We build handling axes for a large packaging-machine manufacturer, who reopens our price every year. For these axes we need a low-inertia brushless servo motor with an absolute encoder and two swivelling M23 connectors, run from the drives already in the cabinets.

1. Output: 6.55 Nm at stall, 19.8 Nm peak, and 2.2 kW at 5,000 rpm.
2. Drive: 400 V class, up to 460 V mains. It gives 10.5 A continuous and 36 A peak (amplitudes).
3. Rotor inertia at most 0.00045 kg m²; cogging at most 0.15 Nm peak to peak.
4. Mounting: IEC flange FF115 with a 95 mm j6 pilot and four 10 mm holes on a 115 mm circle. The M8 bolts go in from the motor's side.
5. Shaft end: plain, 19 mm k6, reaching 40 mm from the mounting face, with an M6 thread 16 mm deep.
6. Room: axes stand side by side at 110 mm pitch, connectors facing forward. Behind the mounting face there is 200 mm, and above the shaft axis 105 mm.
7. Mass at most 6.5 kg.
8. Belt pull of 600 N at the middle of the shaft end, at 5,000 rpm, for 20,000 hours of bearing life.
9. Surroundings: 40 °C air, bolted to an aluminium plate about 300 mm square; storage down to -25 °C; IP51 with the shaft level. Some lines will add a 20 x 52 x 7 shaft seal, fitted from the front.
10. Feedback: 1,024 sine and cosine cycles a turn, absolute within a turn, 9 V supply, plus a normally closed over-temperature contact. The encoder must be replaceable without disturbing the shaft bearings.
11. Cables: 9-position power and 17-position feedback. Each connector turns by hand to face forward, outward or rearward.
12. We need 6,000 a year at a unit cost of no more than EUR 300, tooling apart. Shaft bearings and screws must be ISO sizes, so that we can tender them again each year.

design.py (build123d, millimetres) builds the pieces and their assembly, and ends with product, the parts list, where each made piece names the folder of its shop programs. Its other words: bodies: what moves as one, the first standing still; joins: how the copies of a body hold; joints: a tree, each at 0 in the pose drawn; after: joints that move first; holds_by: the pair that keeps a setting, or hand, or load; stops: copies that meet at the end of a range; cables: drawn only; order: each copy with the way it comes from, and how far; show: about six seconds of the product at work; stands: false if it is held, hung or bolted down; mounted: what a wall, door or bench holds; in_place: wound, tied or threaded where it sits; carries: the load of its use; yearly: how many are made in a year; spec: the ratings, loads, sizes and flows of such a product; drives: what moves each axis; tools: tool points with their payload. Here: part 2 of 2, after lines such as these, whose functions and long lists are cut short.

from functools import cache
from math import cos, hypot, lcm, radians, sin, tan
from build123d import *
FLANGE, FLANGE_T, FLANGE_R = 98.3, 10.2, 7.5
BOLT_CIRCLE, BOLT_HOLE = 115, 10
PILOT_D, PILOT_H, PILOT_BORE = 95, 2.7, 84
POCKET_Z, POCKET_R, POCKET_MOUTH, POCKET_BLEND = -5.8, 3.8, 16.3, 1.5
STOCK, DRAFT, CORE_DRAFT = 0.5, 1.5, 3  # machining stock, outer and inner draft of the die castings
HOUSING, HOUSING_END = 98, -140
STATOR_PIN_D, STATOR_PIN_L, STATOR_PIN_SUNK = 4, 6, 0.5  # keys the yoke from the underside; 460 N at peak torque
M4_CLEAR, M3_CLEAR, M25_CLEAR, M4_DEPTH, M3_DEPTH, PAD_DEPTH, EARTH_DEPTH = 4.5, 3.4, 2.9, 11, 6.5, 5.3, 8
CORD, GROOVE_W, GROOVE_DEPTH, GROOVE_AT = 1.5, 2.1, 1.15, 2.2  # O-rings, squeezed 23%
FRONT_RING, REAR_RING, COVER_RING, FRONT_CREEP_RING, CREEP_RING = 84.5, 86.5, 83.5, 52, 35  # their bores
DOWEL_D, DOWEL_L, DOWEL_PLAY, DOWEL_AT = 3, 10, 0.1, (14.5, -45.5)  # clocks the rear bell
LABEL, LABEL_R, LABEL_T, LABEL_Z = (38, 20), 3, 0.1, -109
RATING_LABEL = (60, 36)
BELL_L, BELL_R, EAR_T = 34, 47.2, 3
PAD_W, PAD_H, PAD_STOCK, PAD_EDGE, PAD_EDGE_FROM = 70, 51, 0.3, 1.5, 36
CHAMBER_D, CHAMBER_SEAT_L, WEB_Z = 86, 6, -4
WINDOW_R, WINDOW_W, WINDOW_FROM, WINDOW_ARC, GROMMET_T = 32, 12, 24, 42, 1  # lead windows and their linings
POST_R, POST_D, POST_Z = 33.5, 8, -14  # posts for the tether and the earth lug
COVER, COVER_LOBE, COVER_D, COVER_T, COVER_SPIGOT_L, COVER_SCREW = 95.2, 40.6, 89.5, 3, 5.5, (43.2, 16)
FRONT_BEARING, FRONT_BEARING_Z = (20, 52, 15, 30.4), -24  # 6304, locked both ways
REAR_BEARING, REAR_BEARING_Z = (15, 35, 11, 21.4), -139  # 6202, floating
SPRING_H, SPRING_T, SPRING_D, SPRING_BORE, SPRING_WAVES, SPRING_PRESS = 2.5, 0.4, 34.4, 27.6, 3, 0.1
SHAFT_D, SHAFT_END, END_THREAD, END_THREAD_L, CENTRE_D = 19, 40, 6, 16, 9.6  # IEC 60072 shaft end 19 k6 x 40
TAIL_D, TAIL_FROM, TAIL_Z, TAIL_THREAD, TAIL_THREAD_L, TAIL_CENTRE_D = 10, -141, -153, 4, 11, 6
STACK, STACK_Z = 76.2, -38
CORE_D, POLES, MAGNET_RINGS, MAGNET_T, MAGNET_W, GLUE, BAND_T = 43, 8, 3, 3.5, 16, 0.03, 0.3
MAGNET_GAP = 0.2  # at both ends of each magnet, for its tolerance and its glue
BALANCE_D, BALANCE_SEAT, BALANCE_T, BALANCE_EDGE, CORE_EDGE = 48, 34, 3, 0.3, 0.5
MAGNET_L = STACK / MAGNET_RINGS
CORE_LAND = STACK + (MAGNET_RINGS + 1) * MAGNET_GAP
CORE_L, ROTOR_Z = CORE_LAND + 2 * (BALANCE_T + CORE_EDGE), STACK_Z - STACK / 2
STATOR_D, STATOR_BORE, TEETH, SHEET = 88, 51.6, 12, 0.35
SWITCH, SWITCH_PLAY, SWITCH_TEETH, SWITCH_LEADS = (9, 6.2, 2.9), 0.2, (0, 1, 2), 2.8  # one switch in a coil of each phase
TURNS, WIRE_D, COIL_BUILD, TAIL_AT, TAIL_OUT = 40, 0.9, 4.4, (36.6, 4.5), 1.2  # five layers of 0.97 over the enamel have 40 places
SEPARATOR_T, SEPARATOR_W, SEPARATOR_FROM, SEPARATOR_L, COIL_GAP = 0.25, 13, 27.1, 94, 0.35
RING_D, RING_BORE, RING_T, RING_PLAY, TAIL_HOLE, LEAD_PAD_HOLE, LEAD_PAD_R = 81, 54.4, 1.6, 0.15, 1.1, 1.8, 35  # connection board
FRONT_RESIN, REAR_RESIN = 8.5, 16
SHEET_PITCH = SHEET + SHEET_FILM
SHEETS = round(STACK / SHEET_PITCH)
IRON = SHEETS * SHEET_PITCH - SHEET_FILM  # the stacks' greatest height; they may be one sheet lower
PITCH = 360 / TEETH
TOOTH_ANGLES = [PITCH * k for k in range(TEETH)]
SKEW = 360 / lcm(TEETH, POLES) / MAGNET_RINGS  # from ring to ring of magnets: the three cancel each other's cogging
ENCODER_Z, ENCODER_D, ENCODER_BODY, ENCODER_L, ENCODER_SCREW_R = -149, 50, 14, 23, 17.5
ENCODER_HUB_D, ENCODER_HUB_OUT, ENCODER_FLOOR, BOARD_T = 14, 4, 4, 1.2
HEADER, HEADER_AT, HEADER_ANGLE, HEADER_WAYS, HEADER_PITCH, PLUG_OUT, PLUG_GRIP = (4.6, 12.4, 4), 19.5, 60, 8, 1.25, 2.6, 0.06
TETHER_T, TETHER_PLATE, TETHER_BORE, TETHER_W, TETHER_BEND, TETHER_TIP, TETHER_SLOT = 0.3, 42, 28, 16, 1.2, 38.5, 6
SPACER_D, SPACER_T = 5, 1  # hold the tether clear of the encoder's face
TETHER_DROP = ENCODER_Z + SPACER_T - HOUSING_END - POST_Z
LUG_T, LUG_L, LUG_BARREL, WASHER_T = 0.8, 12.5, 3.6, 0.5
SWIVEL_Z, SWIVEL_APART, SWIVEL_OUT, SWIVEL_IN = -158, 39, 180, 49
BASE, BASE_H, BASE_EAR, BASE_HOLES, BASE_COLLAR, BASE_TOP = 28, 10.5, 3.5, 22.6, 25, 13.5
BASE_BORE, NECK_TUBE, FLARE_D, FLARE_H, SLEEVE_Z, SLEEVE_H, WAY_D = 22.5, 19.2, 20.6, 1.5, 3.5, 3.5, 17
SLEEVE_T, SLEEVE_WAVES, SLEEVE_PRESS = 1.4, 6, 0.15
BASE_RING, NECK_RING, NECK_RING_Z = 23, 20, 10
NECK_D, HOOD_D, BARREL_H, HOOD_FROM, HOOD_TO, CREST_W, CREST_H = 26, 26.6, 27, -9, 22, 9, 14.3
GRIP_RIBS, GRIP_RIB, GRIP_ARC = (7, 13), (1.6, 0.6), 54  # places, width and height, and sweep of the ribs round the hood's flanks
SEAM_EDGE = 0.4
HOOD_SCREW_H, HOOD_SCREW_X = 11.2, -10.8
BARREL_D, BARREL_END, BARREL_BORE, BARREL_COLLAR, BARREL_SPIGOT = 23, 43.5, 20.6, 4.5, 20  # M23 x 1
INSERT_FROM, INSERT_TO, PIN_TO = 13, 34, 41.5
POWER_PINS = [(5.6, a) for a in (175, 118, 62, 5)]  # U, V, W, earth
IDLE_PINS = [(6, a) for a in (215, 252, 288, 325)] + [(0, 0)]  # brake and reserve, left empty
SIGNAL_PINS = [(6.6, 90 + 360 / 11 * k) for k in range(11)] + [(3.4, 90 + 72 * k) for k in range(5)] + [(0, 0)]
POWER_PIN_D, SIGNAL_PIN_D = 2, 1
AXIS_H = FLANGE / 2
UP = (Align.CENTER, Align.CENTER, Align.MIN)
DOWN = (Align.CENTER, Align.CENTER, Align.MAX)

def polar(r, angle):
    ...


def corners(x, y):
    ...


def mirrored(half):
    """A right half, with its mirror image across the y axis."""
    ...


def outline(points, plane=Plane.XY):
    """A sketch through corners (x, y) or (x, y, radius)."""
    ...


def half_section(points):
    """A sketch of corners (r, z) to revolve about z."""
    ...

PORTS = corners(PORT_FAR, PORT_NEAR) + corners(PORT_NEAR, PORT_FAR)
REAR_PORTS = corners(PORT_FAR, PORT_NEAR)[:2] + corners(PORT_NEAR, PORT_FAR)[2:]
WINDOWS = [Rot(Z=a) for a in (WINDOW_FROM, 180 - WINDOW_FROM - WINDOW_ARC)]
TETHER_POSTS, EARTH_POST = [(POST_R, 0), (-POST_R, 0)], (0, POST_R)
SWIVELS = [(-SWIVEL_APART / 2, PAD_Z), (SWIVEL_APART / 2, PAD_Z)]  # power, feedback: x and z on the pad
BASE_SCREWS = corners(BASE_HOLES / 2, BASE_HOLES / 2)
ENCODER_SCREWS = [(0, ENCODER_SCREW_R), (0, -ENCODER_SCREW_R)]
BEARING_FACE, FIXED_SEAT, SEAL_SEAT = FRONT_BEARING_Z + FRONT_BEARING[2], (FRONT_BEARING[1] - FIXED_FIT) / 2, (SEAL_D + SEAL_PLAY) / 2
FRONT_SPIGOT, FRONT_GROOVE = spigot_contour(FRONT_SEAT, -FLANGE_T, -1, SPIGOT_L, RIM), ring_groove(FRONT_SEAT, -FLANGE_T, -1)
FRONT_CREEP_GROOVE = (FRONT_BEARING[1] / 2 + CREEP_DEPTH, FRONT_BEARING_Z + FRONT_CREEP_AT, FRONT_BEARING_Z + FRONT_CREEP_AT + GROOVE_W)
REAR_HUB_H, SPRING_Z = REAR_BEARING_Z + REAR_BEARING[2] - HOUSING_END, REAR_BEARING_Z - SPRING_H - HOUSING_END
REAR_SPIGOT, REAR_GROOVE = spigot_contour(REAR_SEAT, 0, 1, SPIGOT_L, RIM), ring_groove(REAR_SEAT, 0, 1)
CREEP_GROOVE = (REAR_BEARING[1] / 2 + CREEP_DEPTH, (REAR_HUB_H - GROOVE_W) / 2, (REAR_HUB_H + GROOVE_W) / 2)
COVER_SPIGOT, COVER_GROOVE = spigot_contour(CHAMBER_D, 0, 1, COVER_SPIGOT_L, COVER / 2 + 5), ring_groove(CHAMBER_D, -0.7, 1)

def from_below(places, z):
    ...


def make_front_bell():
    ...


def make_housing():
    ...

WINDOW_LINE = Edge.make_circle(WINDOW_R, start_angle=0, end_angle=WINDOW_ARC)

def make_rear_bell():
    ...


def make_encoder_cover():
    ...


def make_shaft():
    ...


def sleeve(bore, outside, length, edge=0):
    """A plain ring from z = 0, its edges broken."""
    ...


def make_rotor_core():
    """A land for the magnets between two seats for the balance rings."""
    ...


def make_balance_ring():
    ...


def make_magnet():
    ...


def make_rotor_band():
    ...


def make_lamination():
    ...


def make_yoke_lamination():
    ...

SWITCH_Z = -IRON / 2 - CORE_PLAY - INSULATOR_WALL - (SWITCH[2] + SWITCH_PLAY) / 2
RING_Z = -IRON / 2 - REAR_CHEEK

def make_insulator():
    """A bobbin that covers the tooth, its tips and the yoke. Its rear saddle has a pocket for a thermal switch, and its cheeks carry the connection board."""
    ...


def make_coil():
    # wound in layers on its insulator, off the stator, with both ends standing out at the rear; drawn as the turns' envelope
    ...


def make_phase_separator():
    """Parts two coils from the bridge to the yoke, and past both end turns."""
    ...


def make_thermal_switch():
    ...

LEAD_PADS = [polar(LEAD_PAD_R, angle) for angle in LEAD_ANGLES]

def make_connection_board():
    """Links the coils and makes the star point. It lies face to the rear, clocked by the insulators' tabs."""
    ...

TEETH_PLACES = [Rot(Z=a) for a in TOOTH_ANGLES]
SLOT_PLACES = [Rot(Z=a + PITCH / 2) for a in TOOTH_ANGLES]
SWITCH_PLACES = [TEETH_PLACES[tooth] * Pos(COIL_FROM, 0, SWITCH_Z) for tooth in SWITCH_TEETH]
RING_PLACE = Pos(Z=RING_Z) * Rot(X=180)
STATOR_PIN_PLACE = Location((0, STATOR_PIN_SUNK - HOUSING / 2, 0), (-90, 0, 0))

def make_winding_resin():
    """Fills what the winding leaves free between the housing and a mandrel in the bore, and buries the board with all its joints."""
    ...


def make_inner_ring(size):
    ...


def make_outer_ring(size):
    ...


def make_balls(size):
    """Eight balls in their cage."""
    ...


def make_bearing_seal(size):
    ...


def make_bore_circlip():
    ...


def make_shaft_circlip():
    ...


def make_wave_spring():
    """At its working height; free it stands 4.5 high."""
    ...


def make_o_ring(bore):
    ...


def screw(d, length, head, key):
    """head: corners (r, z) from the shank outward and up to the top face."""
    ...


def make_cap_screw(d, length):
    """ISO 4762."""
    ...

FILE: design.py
def make_cover_screw():
    """ISO 10642 M3 x 8."""
    return screw(3, 8, [(1.5, -1.86), (3.36, 0)], 2)


def make_dowel(d, length):
    with BuildPart() as dowel:
        Cylinder(d / 2, length, align=UP)
        chamfer(dowel.edges().filter_by(GeomType.CIRCLE), 0.3)
    return dowel.part


def make_earth_lug():
    with BuildPart() as lug:
        with BuildSketch():
            Circle(4)
            Rectangle(LUG_L - 3, LUG_BARREL, align=(Align.MIN, Align.CENTER))
            Circle(2.15, mode=Mode.SUBTRACT)
        extrude(amount=LUG_T)
        with BuildSketch(Plane.YZ.offset(LUG_L)):
            with Locations((0, LUG_BARREL / 2)):
                Circle(LUG_BARREL / 2 + 0.1)
        extrude(amount=-6)
    return lug.part


def make_grommet():
    """A channel strip that lines the edge of a lead window."""
    with BuildPart() as grommet:
        with BuildSketch(Plane.XY.offset(WEB_Z)):
            SlotArc(WINDOW_LINE, WINDOW_W)
        extrude(amount=STOCK - WEB_Z, taper=CORE_DRAFT)
        for z in (WEB_Z - GROMMET_T, STOCK):
            with BuildSketch(Plane.XY.offset(z)):
                SlotArc(WINDOW_LINE, WINDOW_W + GROMMET_T)
            extrude(amount=GROMMET_T)
        with BuildSketch():
            SlotArc(WINDOW_LINE, WINDOW_W - 3 * GROMMET_T)
        extrude(amount=WINDOW_W, both=True, mode=Mode.SUBTRACT)
    return grommet.part


def make_label(size):
    with BuildPart() as label:
        with BuildSketch():
            RectangleRounded(*size, LABEL_R)
        extrude(amount=LABEL_T)
    return label.part


# ---- Encoder
HUB_FLOOR = TAIL_Z - ENCODER_Z
HEADER_PLACE = Rot(Z=HEADER_ANGLE) * Pos(HEADER_AT, 0, -ENCODER_BODY - BOARD_T)


def make_encoder_body():
    r, bore = ENCODER_D / 2, ENCODER_HUB_D / 2 + 0.05
    with BuildPart() as body:
        revolve(half_section([(bore, 0), (r - 1, 0), (r, -1), (r, -ENCODER_BODY), (r - 3, -ENCODER_BODY), (r - 3, 5 - ENCODER_BODY), (bore, 5 - ENCODER_BODY)]), Axis.Z)
        with Locations(*ENCODER_SCREWS):
            Hole(2.5 / 2, 6.5)
    return body.part


def make_encoder_hub():
    """Blind hollow shaft with the code disc."""
    r, disc, seat = ENCODER_HUB_D / 2, 3 - ENCODER_BODY, HUB_FLOOR - ENCODER_FLOOR
    with BuildPart() as hub:
        revolve(half_section([(TAIL_D / 2 + 0.4, ENCODER_HUB_OUT), (r + 1, ENCODER_HUB_OUT), (r + 1, 0.1), (r, 0.1), (r, disc + 1.9), (r + 2, disc + 1.9), (r + 2, disc), (20, disc), (20, disc - 1), (r, disc - 1), (r, disc - 2), (4, disc - 2),
                              (4, seat), (M4_CLEAR / 2, seat), (M4_CLEAR / 2, HUB_FLOOR), (TAIL_D / 2, HUB_FLOOR), (TAIL_D / 2, ENCODER_HUB_OUT - 0.4)]), Axis.Z)
    return hub.part


def make_encoder_board():
    """With its two chips and the keyed header."""
    with BuildPart() as board:
        with Locations((0, 0, -ENCODER_BODY - BOARD_T)):
            add(sleeve(ENCODER_HUB_D, ENCODER_D - 3, BOARD_T))
            with PolarLocations(15, 2, HEADER_ANGLE + 120, 240):
                Box(7, 7, 1.4, align=DOWN)
        with Locations(HEADER_PLACE):
            Box(*HEADER, align=DOWN)
            with Locations((0, 0, -0.8)):
                Box(HEADER[0] - 1.4, HEADER[1] - 1.4, HEADER[2], align=DOWN, mode=Mode.SUBTRACT)
                Box(HEADER[0], 2, HEADER[2], align=(Align.MAX, Align.CENTER, Align.MAX), mode=Mode.SUBTRACT)
    return board.part


def make_encoder_cap():
    r = ENCODER_D / 2
    with BuildPart() as cap:
        revolve(half_section([(r, -ENCODER_BODY), (r, -ENCODER_L, 2), (4.5, -ENCODER_L), (4.5, 1.2 - ENCODER_L), (r - 1.4, 1.2 - ENCODER_L), (r - 1.4, -ENCODER_BODY)]), Axis.Z)
        with Locations(HEADER_PLACE * Pos(X=3)):
            Box(HEADER[0] + 8, HEADER[1] + 2, ENCODER_L, align=DOWN, mode=Mode.SUBTRACT)
    return cap.part


def make_encoder_plug():
    with BuildPart() as plug:
        with Locations((0, 0, -0.8)):
            Box(HEADER[0] - 1.4 + PLUG_GRIP, HEADER[1] - 1.4 + PLUG_GRIP, HEADER[2] - 0.8 + PLUG_OUT, align=DOWN)
            Box(HEADER[0] / 2, 1.8, HEADER[2] - 0.8, align=(Align.MAX, Align.CENTER, Align.MAX))  # key
    return plug.part


def tether_outline(tip):
    h = TETHER_PLATE / 2
    quarter = [(tip, TETHER_W / 2, 3), (h, TETHER_W / 2, 1.5), (h, h, 11)]
    return mirrored([(x, -y, r) for x, y, r in quarter[::-1]] + quarter)


def make_tether():
    """A gimbal ring, screwed to the encoder across its arms: about 8 N/mm along the axis either way and 230 Nm/rad round it. The slots let the commutation angle be set."""
    t, r, x, drop = TETHER_T, TETHER_BEND, ENCODER_D / 2 + TETHER_BEND, -TETHER_DROP
    upper = mirrored([(x + t, t, r + t), (x + t, drop, r), (TETHER_TIP, drop)][::-1])
    lower = mirrored([(x, 0, r), (x, drop - t, r + t), (TETHER_TIP, drop - t)][::-1])
    with BuildPart() as tether:
        extrude(outline(upper + lower[::-1], Plane.XZ), TETHER_PLATE, both=True)
        with BuildSketch():
            add(outline(tether_outline(TETHER_TIP)))
            Circle(TETHER_BORE / 2, mode=Mode.SUBTRACT)
            with Locations(*ENCODER_SCREWS):
                Circle(M25_CLEAR / 2, mode=Mode.SUBTRACT)
            with Locations(*TETHER_POSTS):
                SlotCenterToCenter(TETHER_SLOT, M3_CLEAR, 90, mode=Mode.SUBTRACT)
        extrude(amount=2 * TETHER_DROP, both=True, mode=Mode.INTERSECT)
    return tether.part


# ---- Connectors
ALONG_BARREL = Plane(origin=(0, 0, BARREL_H), x_dir=(0, 1, 0), z_dir=(1, 0, 0))


def make_connector_base():
    groove = (BASE_RING + CORD) / 2
    with BuildPart() as base:
        with BuildSketch():
            RectangleRounded(BASE, BASE, 2.7)
        extrude(amount=BASE_TOP)
        revolve(half_section([(FLARE_D / 2 + 0.2, 0), (groove - GROOVE_W / 2, 0), (groove - GROOVE_W / 2, GROOVE_DEPTH), (groove + GROOVE_W / 2, GROOVE_DEPTH), (groove + GROOVE_W / 2, 0), (19.5, 0), (19.5, BASE_EAR + 1),
                              (BASE / 2 + 0.3, BASE_H), (BASE_COLLAR / 2, BASE_H), (BASE_COLLAR / 2, BASE_TOP), (BASE_BORE / 2, BASE_TOP), (BASE_BORE / 2, SLEEVE_Z), (NECK_TUBE / 2 + 0.1, SLEEVE_Z),
                              (NECK_TUBE / 2 + 0.1, FLARE_H), (FLARE_D / 2 + 0.2, FLARE_H)]), Axis.Z, mode=Mode.INTERSECT)
        with Locations(*[(x, y, BASE_TOP) for x, y in BASE_SCREWS]):
            CounterBoreHole(3.2 / 2, 3.2, BASE_TOP - BASE_EAR)
    return base.part


def hood_section(x):
    with BuildSketch(ALONG_BARREL.offset(x)) as section:
        Circle(HOOD_D / 2)
        add(outline(mirrored([(CREST_W / 2 + 3, 0), (CREST_W / 2, CREST_H, 1.5)])))
    return section.sketch


def behind_seam():
    """The side view of all that lies behind and under the slanted seam between neck and hood."""
    return outline([(-BASE, 0), (BARREL_H, 0), (HOOD_FROM, BARREL_H - HOOD_FROM), (HOOD_FROM, 2 * BARREL_H), (-BASE, 2 * BARREL_H)], Plane.XZ)


def make_connector_neck():
    r, turning, root, top = NECK_D / 2, BASE_BORE / 2 - 0.05, BASE_BORE / 2 - GROOVE_DEPTH, BARREL_H + CREST_H
    with BuildPart() as neck:
        revolve(half_section([(WAY_D / 2, 0.2), (FLARE_D / 2, 0.2), (FLARE_D / 2, FLARE_H - 0.05), (NECK_TUBE / 2, FLARE_H - 0.05), (NECK_TUBE / 2, SLEEVE_Z + SLEEVE_H), (turning, SLEEVE_Z + SLEEVE_H),
                              (turning, NECK_RING_Z - GROOVE_W / 2), (root, NECK_RING_Z - GROOVE_W / 2), (root, NECK_RING_Z + GROOVE_W / 2), (turning, NECK_RING_Z + GROOVE_W / 2), (turning, BASE_TOP + 0.05),
                              (r, BASE_TOP + 0.05), (r, top, 2), (WAY_D / 2, top)]), Axis.Z)
        extrude(behind_seam(), BASE, both=True, mode=Mode.INTERSECT)
        with BuildSketch(ALONG_BARREL.offset(-BASE)):
            Rectangle(2 * BASE, BASE, align=(Align.CENTER, Align.MIN))
            add(ALONG_BARREL.to_local_coords(hood_section(0)), mode=Mode.SUBTRACT)
        extrude(amount=BASE + HOOD_FROM + 1, mode=Mode.SUBTRACT)
        with Locations(Location((-r, 0, BARREL_H + HOOD_SCREW_H), (0, -90, 0))):
            CounterBoreHole(2.2 / 2, 4.2 / 2, r + HOOD_SCREW_X, r + HOOD_FROM)
    return neck.part


def make_friction_sleeve():
    # a waved spring ring, drawn free, with its crests in the base on which they rub; the teeth that key it to the neck are not drawn
    rise, steps = ((BASE_BORE - NECK_TUBE) / 2 + SLEEVE_PRESS - SLEEVE_T) / 2, 12 * SLEEVE_WAVES
    with BuildPart() as ring:
        with BuildSketch():
            for trough, mode in ((NECK_TUBE / 2 + SLEEVE_T, Mode.ADD), (NECK_TUBE / 2, Mode.SUBTRACT)):
                with BuildLine():
                    Spline(*[polar(trough + rise * (1 + cos(radians(360 * SLEEVE_WAVES * k / steps))), 360 * k / steps) for k in range(steps)], periodic=True)
                make_face(mode=mode)
        extrude(amount=SLEEVE_H - 0.05)
    return ring.part


def make_connector_hood():
    with BuildPart() as hood:
        extrude(hood_section(HOOD_FROM), HOOD_TO - HOOD_FROM)
        extrude(behind_seam(), BASE, both=True, mode=Mode.SUBTRACT)
        chamfer(hood.edges(Select.NEW).filter_by(GeomType.ELLIPSE), SEAM_EDGE)
        with Locations(ALONG_BARREL.offset(HOOD_TO)):
            CounterBoreHole(WAY_D / 2, BARREL_SPIGOT / 2, HOOD_TO - INSERT_FROM - 2, HOOD_TO - HOOD_FROM - 0.5)
        with Locations(Location((HOOD_FROM, 0, BARREL_H + HOOD_SCREW_H), (0, -90, 0))):
            Hole(2 / 2, 5.5)
        # two grip ribs round each flank
        width, height = GRIP_RIB
        for x in GRIP_RIBS:
            for side in (0, 180):
                with BuildSketch((ALONG_BARREL.location * Rot(Z=side - GRIP_ARC / 2) * Plane.XZ.location)):
                    with Locations((HOOD_D / 2, x)):
                        Ellipse(height, width / 2)
                revolve(axis=Axis(ALONG_BARREL.origin, ALONG_BARREL.z_dir), revolution_arc=GRIP_ARC)
    return hood.part


def make_connector_barrel():
    r, collar, bore = BARREL_D / 2, HOOD_TO + BARREL_COLLAR, BARREL_BORE / 2
    with BuildPart() as barrel:
        revolve(half_section([(WAY_D / 2, INSERT_FROM + 2), (BARREL_SPIGOT / 2, INSERT_FROM + 2), (BARREL_SPIGOT / 2, HOOD_TO), (HOOD_D / 2, HOOD_TO), (HOOD_D / 2, collar - 1.5), (r + 0.7, collar - 1), (r + 0.7, collar), (r - 0.8, collar),
                              (r - 0.8, collar + 1.6), (r, collar + 1.6), (r, BARREL_END - 0.5), (r - 0.5, BARREL_END), (bore, BARREL_END), (bore, INSERT_TO - 1), (WAY_D / 2, INSERT_TO - 1)]), Axis.Z)
        # three flats across the thread take the quick-lock plug
        with BuildSketch(Plane.XY.offset(collar + 1.6)):
            with PolarLocations(r + 0.5, 3, 90):
                Rectangle(2, BARREL_D)
        extrude(amount=BARREL_END - collar - 4.5, mode=Mode.SUBTRACT)
    return barrel.part


def contact_insert(pins, pin_d, empty, lining):
    with BuildPart() as insert:
        with Locations((0, 0, INSERT_FROM)):
            Cylinder(WAY_D / 2, INSERT_TO - INSERT_FROM, align=UP)
        with Locations((0, 0, INSERT_TO - 1)):
            add(sleeve(WAY_D - 1, BARREL_BORE, 1))
            add(sleeve(BARREL_BORE - 1.6, BARREL_BORE, lining))
        with Locations((0, BARREL_BORE / 2 - 1, INSERT_TO)):
            Box(1.6, 1.6, BARREL_END - INSERT_TO - 2, align=UP)  # key
        for places, d in ((pins, pin_d), (empty, 1.5)):
            if places:
                with Locations(*[(*polar(*p), INSERT_TO) for p in places]):
                    Cylinder(d / 2, INSERT_TO - INSERT_FROM, align=DOWN, mode=Mode.SUBTRACT)
    return insert.part


def make_power_insert():
    return contact_insert(POWER_PINS, POWER_PIN_D, IDLE_PINS, BARREL_END - INSERT_TO + 0.5)


def make_feedback_insert():
    return contact_insert(SIGNAL_PINS, SIGNAL_PIN_D, [], 2)


def make_pin(d):
    with BuildPart() as pin:
        revolve(half_section([(0, INSERT_FROM - 1), (d / 2, INSERT_FROM - 1), (d / 2, PIN_TO, 0.4 * d), (0, PIN_TO)]), Axis.Z)
    return pin.part


# ---- Places in the product: the shaft points along +x, and the motor lies on its flat underside
MOTOR = Plane(origin=(0, 0, AXIS_H), x_dir=(0, 1, 0), z_dir=(1, 0, 0)).location
JOINT = MOTOR * Pos(Z=HOUSING_END)
STATOR = MOTOR * Pos(Z=STACK_Z - IRON / 2)
ENCODER = MOTOR * Pos(Z=ENCODER_Z)
ROTOR = MOTOR * Pos(Z=ROTOR_Z)
TETHER = ENCODER * Pos(Z=SPACER_T)
COVER_PLACE = JOINT * Pos(Z=-BELL_L)
LUG_PLACE = JOINT * Pos(*EARTH_POST, POST_Z) * Rot(Y=180)
POWER, FEEDBACK = CONNECTORS = [Pos(SWIVEL_Z, x, AXIS_H + PAD_H) for x, _ in SWIVELS]
BARREL = ALONG_BARREL.location
FLIP = Rot(X=180)

if __name__ == "__main__":
    lamination, yoke_lamination, spacer = make_lamination(), make_yoke_lamination(), sleeve(2.7, SPACER_D, SPACER_T)
    magnet, balance_ring, label, grommet = make_magnet(), make_balance_ring(), make_label(LABEL), make_grommet()
    m4x12, m3x8, m3x6, m25x6, m2x6 = make_cap_screw(4, 12), make_cap_screw(3, 8), make_cap_screw(3, 6), make_cap_screw(2.5, 6), make_cap_screw(2, 6)
    base, neck, friction_sleeve, hood, barrel = make_connector_base(), make_connector_neck(), make_friction_sleeve(), make_connector_hood(), make_connector_barrel()
    front_seal, rear_seal, cover_screw, washer = make_bearing_seal(FRONT_BEARING), make_bearing_seal(REAR_BEARING), make_cover_screw(), sleeve(3.2, 7, WASHER_T)
    base_ring, neck_ring, power_pin, signal_pin = make_o_ring(BASE_RING), make_o_ring(NECK_RING), make_pin(POWER_PIN_D), make_pin(SIGNAL_PIN_D)
    assembly = Compound(children=[
        JOINT * make_housing(),  # Housing-1
        MOTOR * make_front_bell(),  # Front end bell-1
        JOINT * make_rear_bell(),  # Rear end bell-1
        COVER_PLACE * make_encoder_cover(),  # Encoder cover-1
        *[MOTOR * Pos(Z=STACK_Z - SHEET - SHEET_PITCH * k) * lamination for k in range(SHEETS)],  # Lamination
        *[MOTOR * Pos(Z=STACK_Z - SHEET - SHEET_PITCH * k) * yoke_lamination for k in range(SHEETS)],  # Yoke lamination
        *[STATOR * place * make_insulator() for place in TEETH_PLACES],  # Insulator
        *[STATOR * place * make_coil() for place in TEETH_PLACES],  # Stator coil
        *[STATOR * place * make_phase_separator() for place in SLOT_PLACES],  # Phase separator
        *[STATOR * place * make_thermal_switch() for place in SWITCH_PLACES],  # Thermal switch
        STATOR * RING_PLACE * make_connection_board(),  # Connection board-1
        STATOR * STATOR_PIN_PLACE * make_dowel(STATOR_PIN_D, STATOR_PIN_L),  # Stator pin-1
        STATOR * make_winding_resin(),  # Winding resin-1
        MOTOR * make_shaft(),  # Shaft-1
        ROTOR * make_rotor_core(),  # Rotor core-1
        *[ROTOR * Rot(Z=360 / POLES * k + SKEW * ring) * Pos(Z=(MAGNET_L + MAGNET_GAP) * ring) * magnet for ring in (1, 0, -1) for k in range(POLES)],  # Rotor magnet
        ROTOR * Pos(Z=-CORE_LAND / 2) * make_rotor_band(),  # Rotor band-1
        *[ROTOR * Pos(Z=z) * balance_ring for z in (CORE_LAND / 2, -CORE_LAND / 2 - BALANCE_T)],  # Balance ring
        MOTOR * Pos(Z=FRONT_BEARING_Z) * make_inner_ring(FRONT_BEARING),  # Front bearing inner ring-1
        MOTOR * Pos(Z=FRONT_BEARING_Z) * make_outer_ring(FRONT_BEARING),  # Front bearing outer ring-1
        MOTOR * Pos(Z=FRONT_BEARING_Z) * make_balls(FRONT_BEARING),  # Front bearing balls-1
        *[MOTOR * Pos(Z=FRONT_BEARING_Z + z) * front_seal for z in (0.4, FRONT_BEARING[2] - 1.2)],  # Front bearing seal
        MOTOR * Pos(Z=REAR_BEARING_Z) * make_inner_ring(REAR_BEARING),  # Rear bearing inner ring-1
        MOTOR * Pos(Z=REAR_BEARING_Z) * make_outer_ring(REAR_BEARING),  # Rear bearing outer ring-1
        MOTOR * Pos(Z=REAR_BEARING_Z) * make_balls(REAR_BEARING),  # Rear bearing balls-1
        *[MOTOR * Pos(Z=REAR_BEARING_Z + z) * rear_seal for z in (0.4, REAR_BEARING[2] - 1.2)],  # Rear bearing seal
        MOTOR * Pos(Z=BEARING_FACE) * Rot(Z=-90) * make_bore_circlip(),  # Bore circlip-1
        MOTOR * Pos(Z=BEARING_FACE) * make_shaft_circlip(),  # Shaft circlip-1
        JOINT * Pos(Z=SPRING_Z - SPRING_PRESS) * make_wave_spring(),  # Wave spring-1
        MOTOR * Pos(Z=sum(FRONT_GROOVE[1:]) / 2) * make_o_ring(FRONT_RING),  # Front O-ring-1
        JOINT * Pos(Z=sum(REAR_GROOVE[1:]) / 2) * make_o_ring(REAR_RING),  # Rear O-ring-1
        MOTOR * Pos(Z=sum(FRONT_CREEP_GROOVE[1:]) / 2) * make_o_ring(FRONT_CREEP_RING),  # Front bearing O-ring-1
        JOINT * Pos(Z=sum(CREEP_GROOVE[1:]) / 2) * make_o_ring(CREEP_RING),  # Bearing O-ring-1
        COVER_PLACE * Pos(Z=sum(COVER_GROOVE[1:]) / 2) * make_o_ring(COVER_RING),  # Cover O-ring-1
        *[JOINT * place * grommet for place in WINDOWS],  # Lead grommet
        *[MOTOR * Pos(x, y, POCKET_Z) * m4x12 for x, y in PORTS],  # Front screw
        *[JOINT * place * m4x12 for place in from_below(REAR_PORTS, -EAR_T)],  # Rear screw
        JOINT * Pos(*DOWEL_AT, -DOWEL_L / 2) * make_dowel(DOWEL_D, DOWEL_L),  # Dowel-1
        *[COVER_PLACE * place * cover_screw for place in from_below(corners(*COVER_SCREW), -COVER_T)],  # Cover screw
        ENCODER * make_encoder_body(),  # Encoder body-1
        ENCODER * make_encoder_hub(),  # Encoder hub-1
        ENCODER * make_encoder_board(),  # Encoder board-1
        ENCODER * make_encoder_cap(),  # Encoder cap-1
        ENCODER * HEADER_PLACE * make_encoder_plug(),  # Encoder plug-1
        ENCODER * Pos(Z=HUB_FLOOR - ENCODER_FLOOR) * FLIP * m4x12,  # Encoder centre screw-1
        *[ENCODER * Pos(x, y) * spacer for x, y in ENCODER_SCREWS],  # Tether spacer
        TETHER * make_tether(),  # Encoder tether-1
        *[TETHER * Pos(x, y, TETHER_T) * m25x6 for x, y in ENCODER_SCREWS],  # Encoder screw
        *[JOINT * place * washer for place in from_below(TETHER_POSTS, POST_Z - TETHER_T)],  # Tether washer
        *[JOINT * place * m3x6 for place in from_below(TETHER_POSTS, POST_Z - TETHER_T - WASHER_T)],  # Tether screw
        LUG_PLACE * make_earth_lug(),  # Earth lug-1
        LUG_PLACE * Pos(Z=LUG_T) * sleeve(4.3, 9, WASHER_T),  # Earth washer-1
        LUG_PLACE * Pos(Z=LUG_T + WASHER_T) * make_cap_screw(4, 8),  # Earth screw-1
        *[place * base for place in CONNECTORS],  # Connector base
        *[place * neck for place in CONNECTORS],  # Connector neck
        *[place * Pos(Z=SLEEVE_Z + 0.05) * friction_sleeve for place in CONNECTORS],  # Friction sleeve
        *[place * Pos(Z=NECK_RING_Z) * neck_ring for place in CONNECTORS],  # Swivel O-ring
        *[place * Pos(Z=GROOVE_DEPTH / 2) * base_ring for place in CONNECTORS],  # Base O-ring
        *[place * Pos(x, y, BASE_EAR) * m3x8 for place in CONNECTORS for x, y in BASE_SCREWS],  # Connector screw
        POWER * hood,  # Power hood-1
        POWER * BARREL * barrel,  # Power barrel-1
        POWER * BARREL * make_power_insert(),  # Power insert-1
        *[POWER * BARREL * Pos(*polar(*p)) * power_pin for p in POWER_PINS],  # Power pin
        FEEDBACK * hood,  # Feedback hood-1
        FEEDBACK * BARREL * barrel,  # Feedback barrel-1
        FEEDBACK * BARREL * make_feedback_insert(),  # Feedback insert-1
        *[FEEDBACK * BARREL * Pos(*polar(*p)) * signal_pin for p in SIGNAL_PINS],  # Signal pin
        *[place * Location((HOOD_SCREW_X, 0, BARREL_H + HOOD_SCREW_H), (0, -90, 0)) * m2x6 for place in CONNECTORS],  # Hood screw
        *[Location((LABEL_Z, side * HOUSING / 2, AXIS_H), (-90 * side, 0, 0)) * label for side in (-1, 1)],  # Warning label
        COVER_PLACE * Pos(Z=-COVER_T) * FLIP * make_label(RATING_LABEL),  # Rating label-1
    ])


# ---- Wiring
LEAD_D, SWITCH_LEAD_D, SIGNAL_D = 2, 1.2, 0.9  # 1.5 mm2 in PTFE; AWG 26 in double PTFE, reinforced for 600 V; AWG 26 in PTFE
RISE, SWITCH_LANE = 12, 42.8  # radius of the leads' bend in the elbows; the switch leads' lane in the resin, outside the cheeks and the board


def point(body, place, at, heading):
    start = (place * Pos(*at)).position
    return [body, [round(v, 2) for v in start], [round(v, 3) for v in ((place * Pos(*at) * Pos(*heading)).position - start).normalized()]]


def cable(d, colour, points):
    return {"d": d, "finish": f"{colour} plastic", "through": points}


def switch_end(k, side, way):
    return point("frame", STATOR * SWITCH_PLACES[k], (SWITCH[0], side * SWITCH_LEADS / 2, 0), (way, 0, 0))


def in_stator(r, angle, height, heading):
    """A point so far behind the iron; heading is outward, round and rearward."""
    return point("frame", STATOR * Rot(Z=angle), (r, 0, -IRON / 2 - height), (heading[0], heading[1], -heading[2]))

def switch_link(k):
    """From one switch to the next, behind the outer cheeks."""
    angle, height = TOOTH_ANGLES[SWITCH_TEETH[k]], -SWITCH_Z - IRON / 2
    return [switch_end(k, 1, 1), *[in_stator(SWITCH_LANE, angle + a, height, (0, 1, 0)) for a in (10.5, PITCH - 10.5)], switch_end(k + 1, -1, -1)]


def switch_lead(k, side, window):
    """Out of the pocket, past the board's rim and over to the feedback window."""
    angle = TOOTH_ANGLES[SWITCH_TEETH[k]] + 2 * side
    sweep = window - angle
    return [switch_end(k, side, 1), in_stator(SWITCH_LANE, angle, 8.5, (0, 0, 1)), in_stator(SWITCH_LANE - 2, angle + sweep / 3, REAR_RESIN, (-0.6, sweep / 25, 1)), through_window(WINDOW_R + 1, window)]


def up_to_pin(connector, body, pin):
    """Up through pad and neck, and round the elbow to the back of a contact."""
    y, z = (0.85 * v for v in polar(*pin))
    return [point("frame", connector, (-z, y, -7), (0, 0, 1)), point(body, connector, (-z, y, BARREL_H - RISE), (0, 0, 1)), point(body, connector * BARREL, (*polar(*pin), INSERT_FROM - 1), (0, 0, 1))]


def through_window(r, angle):
    return point("frame", JOINT, (*polar(r, angle), WEB_Z + 1), (0, 0, -1))


def encoder_way(k):
    return point("frame", ENCODER * HEADER_PLACE, (HEADER[0] / 2 - 0.7, HEADER_PITCH * (k - (HEADER_WAYS - 1) / 2), -HEADER[2] - PLUG_OUT / 2), (1, 0, 0))


PHASES = [("brown", 157), ("black", 138), ("blue", 121)]  # colour, where the lead passes the window
ENCODER_WIRES = [(6, "yellow"), (5, "purple"), (11, "orange"), (12, "grey"), (1, "black"), (2, "white"), (3, "red"), (4, "pink")]  # contact, colour; green is kept for the earth lead

# Rails, all from the drive, which also limits the current and removes torque safely:
#   motor, 3 phases up to 460 V, 9.2 A continuous and 32 A peak (amplitudes): power pins A, B, C, three 1.5 mm2 leads to the connection board, four coils in series to a phase, star point
#     with the magnets at 115 C: 6.6 Nm at 9.2 A and 21 Nm at 32 A, 160 W of copper loss at stall; cold: 0.85 ohm a phase, 340 V between lines at 5000 rpm, cogging 0.08 Nm
#   protective earth: power pin D, 1.5 mm2, to a lug on its own post of the rear end bell
#   encoder, 9 V 80 mA: feedback pins 11 and 12; its sine, cosine and data pairs go to the drive's feedback input by pins 1 to 6
#   three thermal switches in series, normally closed, 24 V 10 mA: feedback pins 13 and 14, to the drive's trip input
#     each has its own insulating cap and the pocket's 0.9 mm wall between it and the coil; their leads keep 3 mm of resin from the board's joints and leave by their own window
# The leads are soldered to the board, held by the resin and crimped in their contacts.
# There is no brake, fan or stop button on the motor.
cables = [
    *[cable(LEAD_D, colour, [point("frame", STATOR, (*pad, RING_Z - RING_T), (0, 0, -1)), through_window(WINDOW_R - 2, angle), *up_to_pin(POWER, "power connector", pin)])
      for pad, (colour, angle), pin in zip(LEAD_PADS, PHASES, POWER_PINS)],
    cable(LEAD_D, "green", [point("frame", LUG_PLACE, (LUG_L, 0, LUG_BARREL / 2), (1, 0, 0)), point("frame", POWER, (4, -3, -7), (0, 0, 1)), *up_to_pin(POWER, "power connector", POWER_PINS[3])[1:]]),  # green and yellow
    *[cable(SIGNAL_D, colour, [encoder_way(k), *up_to_pin(FEEDBACK, "feedback connector", SIGNAL_PINS[pin - 1])]) for k, (pin, colour) in enumerate(ENCODER_WIRES)],
    *[cable(SWITCH_LEAD_D, "white", switch_link(k)) for k in range(len(SWITCH_TEETH) - 1)],
    *[cable(SWITCH_LEAD_D, "white", [*switch_lead(k, side, window), *up_to_pin(FEEDBACK, "feedback connector", SIGNAL_PINS[pin - 1])]) for k, side, window, pin in ((0, -1, 23, 13), (2, 1, 60, 14))],
]


def copies(name, count):
    return [f"{name}-{k + 1}" for k in range(count)]


def one_by_one(names, way, travel):
    return [{"put": [name], "from": way, "travel": travel} for name in names]


def tapped(d, pitch, start, end):
    return {"male": False, "d": d, "pitch": pitch, "from": start, "to": end}


def made(folder, material, finish, **more):
    return {"folder": folder, "material": material, "finish": finish, **more}


def bought(name, finish, material, grams, **more):
    return {"bought": name, "finish": finish, "material": material, "grams": grams, **more}


def standard(name, finish="blackened steel"):
    return {"bought": name, "finish": finish}


def hot_o_ring(bore):
    return {**standard(f"ORING {bore:g}x{CORD}", "black rubber"), "material": "rubber FKM"}


FRONT, REAR, ABOVE = [1, 0, 0], [-1, 0, 0], [0, 0, 1]
BLACK = "#1b1b1d paint"
ENCODER_UNIT = "optical sin/cos encoder 9 V 0.7 W, 1024 cycles, single-turn absolute, 10 mm blind hollow shaft, for 120 C"
FRONT_BEARING_UNIT, REAR_BEARING_UNIT = (f"sealed ball bearing {size}-2RS C3, FKM seals, polyurea grease for 160 C" for size in (6304, 6202))
SWIVEL_UNIT = "M23 swivel flange 28 x 28 with friction sleeve, for 130 C"
POWER_UNIT, FEEDBACK_UNIT = "M23 angled power receptacle, 9 positions, 630 V 30 A, for 130 C", "M23 angled signal receptacle, 17 positions, 125 V 3.6 A, for 130 C"
STAR, YOKE, MAGNETS = copies("Lamination", SHEETS), copies("Yoke lamination", SHEETS), copies("Rotor magnet", POLES * MAGNET_RINGS)
COILS, INSULATORS, SEPARATORS, SWITCHES = copies("Stator coil", TEETH), copies("Insulator", TEETH), copies("Phase separator", TEETH), copies("Thermal switch", len(SWITCH_TEETH))
OUTWARD = [[0, *(round(v, 6) for v in polar(1, angle))] for angle in TOOTH_ANGLES]
FRONT_BEARING_PARTS = ["Front bearing inner ring-1", "Front bearing outer ring-1", "Front bearing balls-1", *copies("Front bearing seal", 2)]
REAR_BEARING_PARTS = ["Rear bearing inner ring-1", "Rear bearing outer ring-1", "Rear bearing balls-1", *copies("Rear bearing seal", 2)]
ENCODER_PARTS = ["Encoder body-1", "Encoder hub-1", "Encoder board-1", "Encoder cap-1"]
HOOD_PARTS = [["Power hood-1", "Power barrel-1", "Power insert-1", *copies("Power pin", len(POWER_PINS))], ["Feedback hood-1", "Feedback barrel-1", "Feedback insert-1", *copies("Signal pin", len(SIGNAL_PINS))]]
HOOD_THREAD = [tapped(2, 0.4, [HOOD_FROM, 0, BARREL_H + HOOD_SCREW_H], [HOOD_FROM + 5.5, 0, BARREL_H + HOOD_SCREW_H])]
SHAFT_LOAD = 600
LOAD_AT = [(SHAFT_END + PILOT_H) / 2, 0, AXIS_H]

product = {
    "name": "Low-inertia servo motor, frame 115",
    "yearly": 6000,
    "pieces": {
        "Housing": made("housing", "aluminium 6061-T6", BLACK),
        "Front end bell": made("front_bell", "aluminium A380", "#8c8c8e aluminium", inside=BLACK),  # its rim is painted black too, and only the machined faces are bare
        "Rear end bell": made("rear_bell", "aluminium A380", BLACK),
        "Encoder cover": made("encoder_cover", "aluminium A380", BLACK),
        # both are insulated, and baked into stacks with bonding varnish
        "Lamination": made("lamination", "electrical steel M270-35A", "steel"),
        "Yoke lamination": made("yoke_lamination", "electrical steel M270-35A", "steel"),
        "Connection board": made("connection_board", "FR4", "green plastic"),
        "Insulator": made("insulator", "PPS-GF40", "#3a3028 plastic"),
        "Shaft": made("shaft", "steel C45", "steel"),
        "Rotor core": made("rotor_core", "structural steel S355", "steel"),
        "Balance ring": made("balance_ring", "brass C360", "brass"),
        "Encoder tether": made("tether", "stainless spring steel 301", "stainless steel"),
        "Warning label": made("warning_label", "PET", "white plastic"),
        "Rating label": made("rating_label", "PET", "#c8c8c8 plastic"),
        "Stator coil": bought(f"enamelled copper wire {WIRE_D} mm class 200, grade 2, wound on its insulator as a motor coil of {TURNS} turns, 9.2 A", "copper", "copper", 44),
        "Phase separator": bought(f"aramid insulating paper tape {SEPARATOR_W} x {SEPARATOR_T}, class 220, cut to length", "#efe6c8 plastic", "aramid paper", 0.3),
        "Winding resin": bought("heat-conducting potting epoxy, class 180", "#8a5a1c plastic", "epoxy", 130),
        "Thermal switch": bought("bimetal thermal switch 155 C, normally closed, 2.5 A, in an insulating cap with double-insulated leads, reinforced for 600 V windings (4 kV)", "white plastic", "PPS", 1),
        "Rotor magnet": bought("NdFeB N42UH motor arc magnet R25 x 3.5 x 16 x 25.4, nickel plated", "nickel", "NdFeB", 11),
        "Rotor band": bought("aramid fibre cord, wetted with epoxy and wound 0.3 thick", "#d8b63c plastic", "aramid cord", 5),
        "Front bearing inner ring": bought(FRONT_BEARING_UNIT, "steel", "bearing steel 100Cr6", 40),
        "Front bearing outer ring": bought(FRONT_BEARING_UNIT, "steel", "bearing steel 100Cr6", 72),
        "Front bearing balls": bought(FRONT_BEARING_UNIT, "chrome", "bearing steel 100Cr6", 29),
        "Front bearing seal": bought(FRONT_BEARING_UNIT, "black rubber", "rubber FKM", 2.5),
        "Rear bearing inner ring": bought(REAR_BEARING_UNIT, "steel", "bearing steel 100Cr6", 12),
        "Rear bearing outer ring": bought(REAR_BEARING_UNIT, "steel", "bearing steel 100Cr6", 23),
        "Rear bearing balls": bought(REAR_BEARING_UNIT, "chrome", "bearing steel 100Cr6", 8),
        "Rear bearing seal": bought(REAR_BEARING_UNIT, "black rubber", "rubber FKM", 1),
        "Bore circlip": bought("bevelled bore circlip JB 52 x 2", "zinc steel", "spring steel", 8, flexible=True),
        "Shaft circlip": bought("circlip DIN 471 20 x 1.2", "stainless steel", "spring steel", 1.4, flexible=True),
        "Wave spring": bought("wave spring washer for 6202, free height 4.5, 80 N at 2.5", "stainless steel", "spring steel", 1, flexible=True),
        "Front O-ring": hot_o_ring(FRONT_RING),
        "Rear O-ring": hot_o_ring(REAR_RING),
        "Front bearing O-ring": hot_o_ring(FRONT_CREEP_RING),
        "Bearing O-ring": hot_o_ring(CREEP_RING),
        "Cover O-ring": hot_o_ring(COVER_RING),
        "Lead grommet": bought("silicone grommet strip for a 4.5 mm wall, cut to length", "#b5482c rubber", "silicone", 1),
        # every screw but the earth screw goes in with thread locker, which is not drawn
        "Front screw": standard("ISO4762 M4x12"),
        "Rear screw": standard("ISO4762 M4x12"),
        "Dowel": standard("ISO2338 3x10", "steel"),
        "Stator pin": standard(f"ISO2338 {STATOR_PIN_D}x{STATOR_PIN_L}", "steel"),
        "Cover screw": standard("ISO10642 M3x8"),
        "Encoder body": bought(ENCODER_UNIT, "aluminium", "aluminium", 60, threads=[tapped(2.5, 0.45, [x, y, 0], [x, y, -6.5]) for x, y in ENCODER_SCREWS]),
        "Encoder hub": bought(ENCODER_UNIT, "stainless steel", "stainless steel", 18),
        "Encoder board": bought(ENCODER_UNIT, "green plastic", "FR4", 6),
        "Encoder cap": bought(ENCODER_UNIT, "black plastic", "PBT-GF30", 5),
        "Encoder plug": bought("keyed wire-to-board plug, 8 ways, 1.25 mm pitch, for 125 C", "white plastic", "PBT-GF30", 0.4),
        "Encoder centre screw": standard("ISO4762 M4x12"),
        "Encoder screw": standard("ISO4762 M2.5x6", "zinc steel"),
        "Tether spacer": bought(f"spacer washer 2.7 x {SPACER_D} x {SPACER_T}", "stainless steel", "stainless steel", 0.1),
        "Tether washer": standard("ISO7089 M3", "zinc steel"),
        "Tether screw": standard("ISO4762 M3x6", "zinc steel"),
        "Earth lug": bought("earth ring terminal M4 for 1.5 mm2", "tin", "copper", 1),
        "Earth washer": standard("DIN137 M4", "zinc steel"),
        "Earth screw": standard("ISO4762 M4x8", "zinc steel"),
        # swivel, hood and hood screw are sold as one receptacle; the hooks along its slanted seam are not drawn
        "Connector base": bought(SWIVEL_UNIT, BLACK, "zinc", 22),
        "Connector neck": bought(SWIVEL_UNIT, BLACK, "zinc", 36),
        "Friction sleeve": bought(SWIVEL_UNIT, "white plastic", "PA66, heat stabilised", 0.4, flexible=True),
        "Swivel O-ring": bought(SWIVEL_UNIT, "black rubber", "rubber FKM", 0.2),
        "Base O-ring": hot_o_ring(BASE_RING),
        "Connector screw": standard("ISO4762 M3x8"),
        "Power hood": bought(POWER_UNIT, BLACK, "zinc", 42, threads=HOOD_THREAD),
        "Power barrel": bought(POWER_UNIT, "nickel", "zinc", 24),
        "Power insert": bought(POWER_UNIT, "#701c12 plastic", "PA6-GF30 V0", 6),
        "Power pin": bought(POWER_UNIT, "gold", "brass", 0.8),
        "Feedback hood": bought(FEEDBACK_UNIT, BLACK, "zinc", 42, threads=HOOD_THREAD),
        "Feedback barrel": bought(FEEDBACK_UNIT, "nickel", "zinc", 24),
        "Feedback insert": bought(FEEDBACK_UNIT, "#d8d2b8 plastic", "PBT-GF30 V0", 6),
        "Signal pin": bought(FEEDBACK_UNIT, "gold", "brass", 0.2),
        "Hood screw": standard("ISO4762 M2x6"),
    },
    "bodies": {
        "frame": ["Housing-1"],
        "rotor": ["Shaft-1", "Rotor core-1", *MAGNETS, "Rotor band-1", *copies("Balance ring", 2), "Front bearing inner ring-1", "Rear bearing inner ring-1", "Shaft circlip-1", "Encoder hub-1", "Encoder centre screw-1"],
        **{body: [f"Connector neck-{k}", f"Friction sleeve-{k}", f"Swivel O-ring-{k}", f"Hood screw-{k}", *HOOD_PARTS[k - 1]] for k, body in ((1, "power connector"), (2, "feedback connector"))},
    },
    "joins": [
        *[[a, b, "glue"] for stack in (STAR, YOKE) for a, b in zip(stack, stack[1:])],  # by their varnish
        *[[star, yoke, "press"] for star, yoke in zip(STAR, YOKE)],  # the yoke goes on warm
        *[[sheet, "Housing-1", "press"] for sheet in YOKE],  # the housing is shrunk on hot
        ["Stator pin-1", "Housing-1", "press"],
        *[[name, "Connection board-1", "solder"] for name in COILS],
        *[[name, "Winding resin-1", "glue"] for name in ["Housing-1", "Connection board-1", *COILS, *INSULATORS, *SEPARATORS, *SWITCHES]],
        *[[name, "Shaft-1", "press"] for name in ("Rotor core-1", "Front bearing inner ring-1", "Rear bearing inner ring-1")],  # the core is shrunk on hot
        *[[name, "Rotor core-1", "press"] for name in copies("Balance ring", 2)],
        *[[name, other, "glue"] for name in MAGNETS for other in ("Rotor core-1", "Rotor band-1")],
        ["Front bearing outer ring-1", "Front end bell-1", "press"],
        *[["Front bearing O-ring-1", name, "press"] for name in ("Front bearing outer ring-1", "Front end bell-1")],
        *[["Bearing O-ring-1", name, "press"] for name in ("Rear bearing outer ring-1", "Rear end bell-1")],  # it grips by friction only, and lets the spring slide the ring
        *[[name, "Rear end bell-1", "snap"] for name in copies("Lead grommet", 2)],
        ["Bore circlip-1", "Front end bell-1", "snap"],
        ["Shaft circlip-1", "Shaft-1", "snap"],
        ["Dowel-1", "Housing-1", "press"],
        ["Encoder plug-1", "Encoder board-1", "press"],  # its latch is not drawn
        *[[name, "Housing-1", "glue"] for name in copies("Warning label", 2)],
        ["Rating label-1", "Encoder cover-1", "glue"],
    ],
    "joints": [
        {"name": "shaft", "type": "hinge", "on": "frame", "moves": "rotor", "at": [0, 0, AXIS_H], "axis": FRONT},
        # a swivel gives half a turn each way; inward its barrel meets the neck of its neighbour, even with that one turned aside
        {"name": "power swivel", "type": "hinge", "on": "frame", "moves": "power connector", "at": list(POWER.position), "axis": ABOVE, "range": [-SWIVEL_OUT, SWIVEL_IN], "after": {"feedback swivel": 90},
         "holds_by": ["Friction sleeve-1", "Connector base-1"]},
        {"name": "feedback swivel", "type": "hinge", "on": "frame", "moves": "feedback connector", "at": list(FEEDBACK.position), "axis": ABOVE, "range": [-SWIVEL_IN, SWIVEL_OUT], "after": {"power swivel": -90},
         "holds_by": ["Friction sleeve-2", "Connector base-2"]},
    ],
    "stops": [
        {"joint": "power swivel", "at": SWIVEL_IN, "between": ["Power barrel-1", "Connector neck-2"]},
        {"joint": "feedback swivel", "at": -SWIVEL_IN, "between": ["Feedback barrel-1", "Connector neck-1"]},
    ],
    "drives": [{"joint": "shaft", "by": ["Stator coil-1", "Rotor magnet-1"], "rated": 6.55, "peak": 19.8, "speed": 5000 * 6, "brake": False}],
    "tools": [{"on": "Shaft-1", "at": LOAD_AT, "payload_kg": round(SHAFT_LOAD / 9.81)}],  # the payload is a belt's pull on the shaft, not a weight
    "cables": cables,
    "order": [
        *[{"group": f"wound insulator {k + 1}", "steps": [{"put": [INSULATORS[k]]}, {"put": [COILS[k]], "in_place": "wound"}]} for k in range(TEETH)],  # on a spindle, open on all sides
        {"group": "yoke", "steps": [{"put": YOKE[:1]}, *one_by_one(YOKE[1:], REAR, 2)]},
        {"group": "stator", "steps": [
            {"put": STAR[:1]},
            *one_by_one(STAR[1:], REAR, 2),
            *[{"put": [f"@wound insulator {k + 1}"], "from": OUTWARD[k], "travel": 15} for k in range(TEETH)],
            {"put": ["@yoke"], "from": FRONT, "travel": 85},
            {"put": SEPARATORS, "from": REAR, "travel": 100},
            *[{"put": [name], "from": OUTWARD[tooth], "travel": 20} for name, tooth in zip(SWITCHES, SWITCH_TEETH)],
            {"put": ["Connection board-1"], "from": REAR, "travel": 10}]},
        {"put": ["Housing-1"]},
        {"put": ["@stator"], "from": REAR, "travel": 125},  # with its leads on, and a flute over the pin's hole
        {"put": ["Stator pin-1"], "from": [0, 0, -1], "travel": 10},
        {"put": ["Winding resin-1"], "in_place": "poured"},
        {"put": ["Dowel-1"], "from": REAR, "travel": 12},
        {"group": "core", "steps": [{"put": ["Rotor core-1"]}, {"put": ["Balance ring-1"], "from": FRONT, "travel": 10}]},
        {"group": "rotor", "steps": [
            {"put": ["Shaft-1"]},
            {"put": ["@core"], "from": REAR, "travel": 125},
            *[{"put": MAGNETS[POLES * ring:POLES * (ring + 1)], "from": REAR, "travel": 125} for ring in range(MAGNET_RINGS)],  # a jig spaces and skews them
            {"put": ["Balance ring-2"], "from": REAR, "travel": 45},
            {"put": ["Rotor band-1"], "in_place": "wound"},
            {"put": REAR_BEARING_PARTS, "from": REAR, "travel": 30}]},
        {"group": "front end", "steps": [
            {"put": ["Front end bell-1"]},
            {"put": ["Front bearing O-ring-1"], "from": FRONT, "travel": 30},
            {"put": FRONT_BEARING_PARTS, "from": FRONT, "travel": 35},
            {"put": ["Bore circlip-1"], "from": FRONT, "travel": 20},
            {"put": ["Front O-ring-1"], "from": REAR, "travel": 20},
            {"put": ["@rotor"], "from": REAR, "travel": 75},
            {"put": ["Shaft circlip-1"], "from": FRONT, "travel": 55}]},
        {"put": ["@front end"], "from": FRONT, "travel": 150},
        {"put": copies("Front screw", 8), "from": FRONT, "travel": 25},
        {"group": "rear end", "steps": [{"put": ["Rear end bell-1"]}, *one_by_one([*copies("Lead grommet", 2), "Wave spring-1", "Bearing O-ring-1", "Rear O-ring-1"], FRONT, 20)]},
        {"put": ["@rear end"], "from": REAR, "travel": 35},
        {"put": copies("Rear screw", 4), "from": REAR, "travel": 50},
        *one_by_one(["Earth lug-1", "Earth washer-1", "Earth screw-1"], REAR, 35),
        {"put": copies("Base O-ring", 2), "from": ABOVE, "travel": 10},
        *[{"put": [f"{name}-{k}" for name in ("Connector base", "Connector neck", "Friction sleeve", "Swivel O-ring")], "from": ABOVE, "travel": 20} for k in (1, 2)],
        {"put": copies("Connector screw", 8), "from": ABOVE, "travel": 50},
        *[{"put": parts, "from": FRONT, "travel": 30} for parts in HOOD_PARTS],
        {"put": copies("Hood screw", 2), "from": REAR, "travel": 12},
        {"group": "encoder", "steps": [
            {"put": ENCODER_PARTS},
            {"put": copies("Tether spacer", 2), "from": FRONT, "travel": 10},
            {"put": ["Encoder tether-1"], "from": FRONT, "travel": 15},
            {"put": copies("Encoder screw", 2), "from": FRONT, "travel": 10}]},
        {"put": ["@encoder"], "from": REAR, "travel": 40},
        {"put": ["Encoder centre screw-1"], "from": REAR, "travel": 35},
        {"put": copies("Tether washer", 2), "from": REAR, "travel": 25},
        {"put": copies("Tether screw", 2), "from": REAR, "travel": 30},
        {"put": ["Encoder plug-1"], "from": REAR, "travel": 15},
        {"group": "cover", "steps": [{"put": ["Encoder cover-1"]}, {"put": ["Cover O-ring-1"], "from": FRONT, "travel": 10}]},
        {"put": ["@cover"], "from": REAR, "travel": 15},
        {"put": copies("Cover screw", 4), "from": REAR, "travel": 15},
        {"put": ["Rating label-1"], "from": REAR, "travel": 10},
        *[{"put": [f"Warning label-{k}"], "from": [0, side, 0], "travel": 10} for k, side in ((1, -1), (2, 1))],
    ],
    "show": [
        {"move": {"power swivel": -120, "feedback swivel": 120}, "seconds": 1},
        {"move": {"power swivel": 0, "feedback swivel": 0}, "seconds": 1},
        {"move": {"shaft": 180}, "seconds": 0.7},
        {"move": {"shaft": -180}, "seconds": 1},
        {"move": {"shaft": 1440}, "seconds": 2.5, "steady": True},
    ],
    "carries": [{"on": ["Shaft-1"], "newtons": SHAFT_LOAD}],
    "stands": False,
    "mounted": ["Front end bell-1"],
    "spec": {
        "size": [217, FLANGE, 141.5], "grams": 5500, "volts": 460, "watts": 2200, "ip": 51,
        "mates": [["Front end bell-1", f"PCD {BOLT_CIRCLE}"], ["Shaft-1", f"M{END_THREAD}"]],
        "loads": [{"on": "Shaft-1", "newtons": SHAFT_LOAD, "way": [0, 0, -1], "at": LOAD_AT}, {"joint": "shaft", "newton_metres": 19.8}],
    },
}
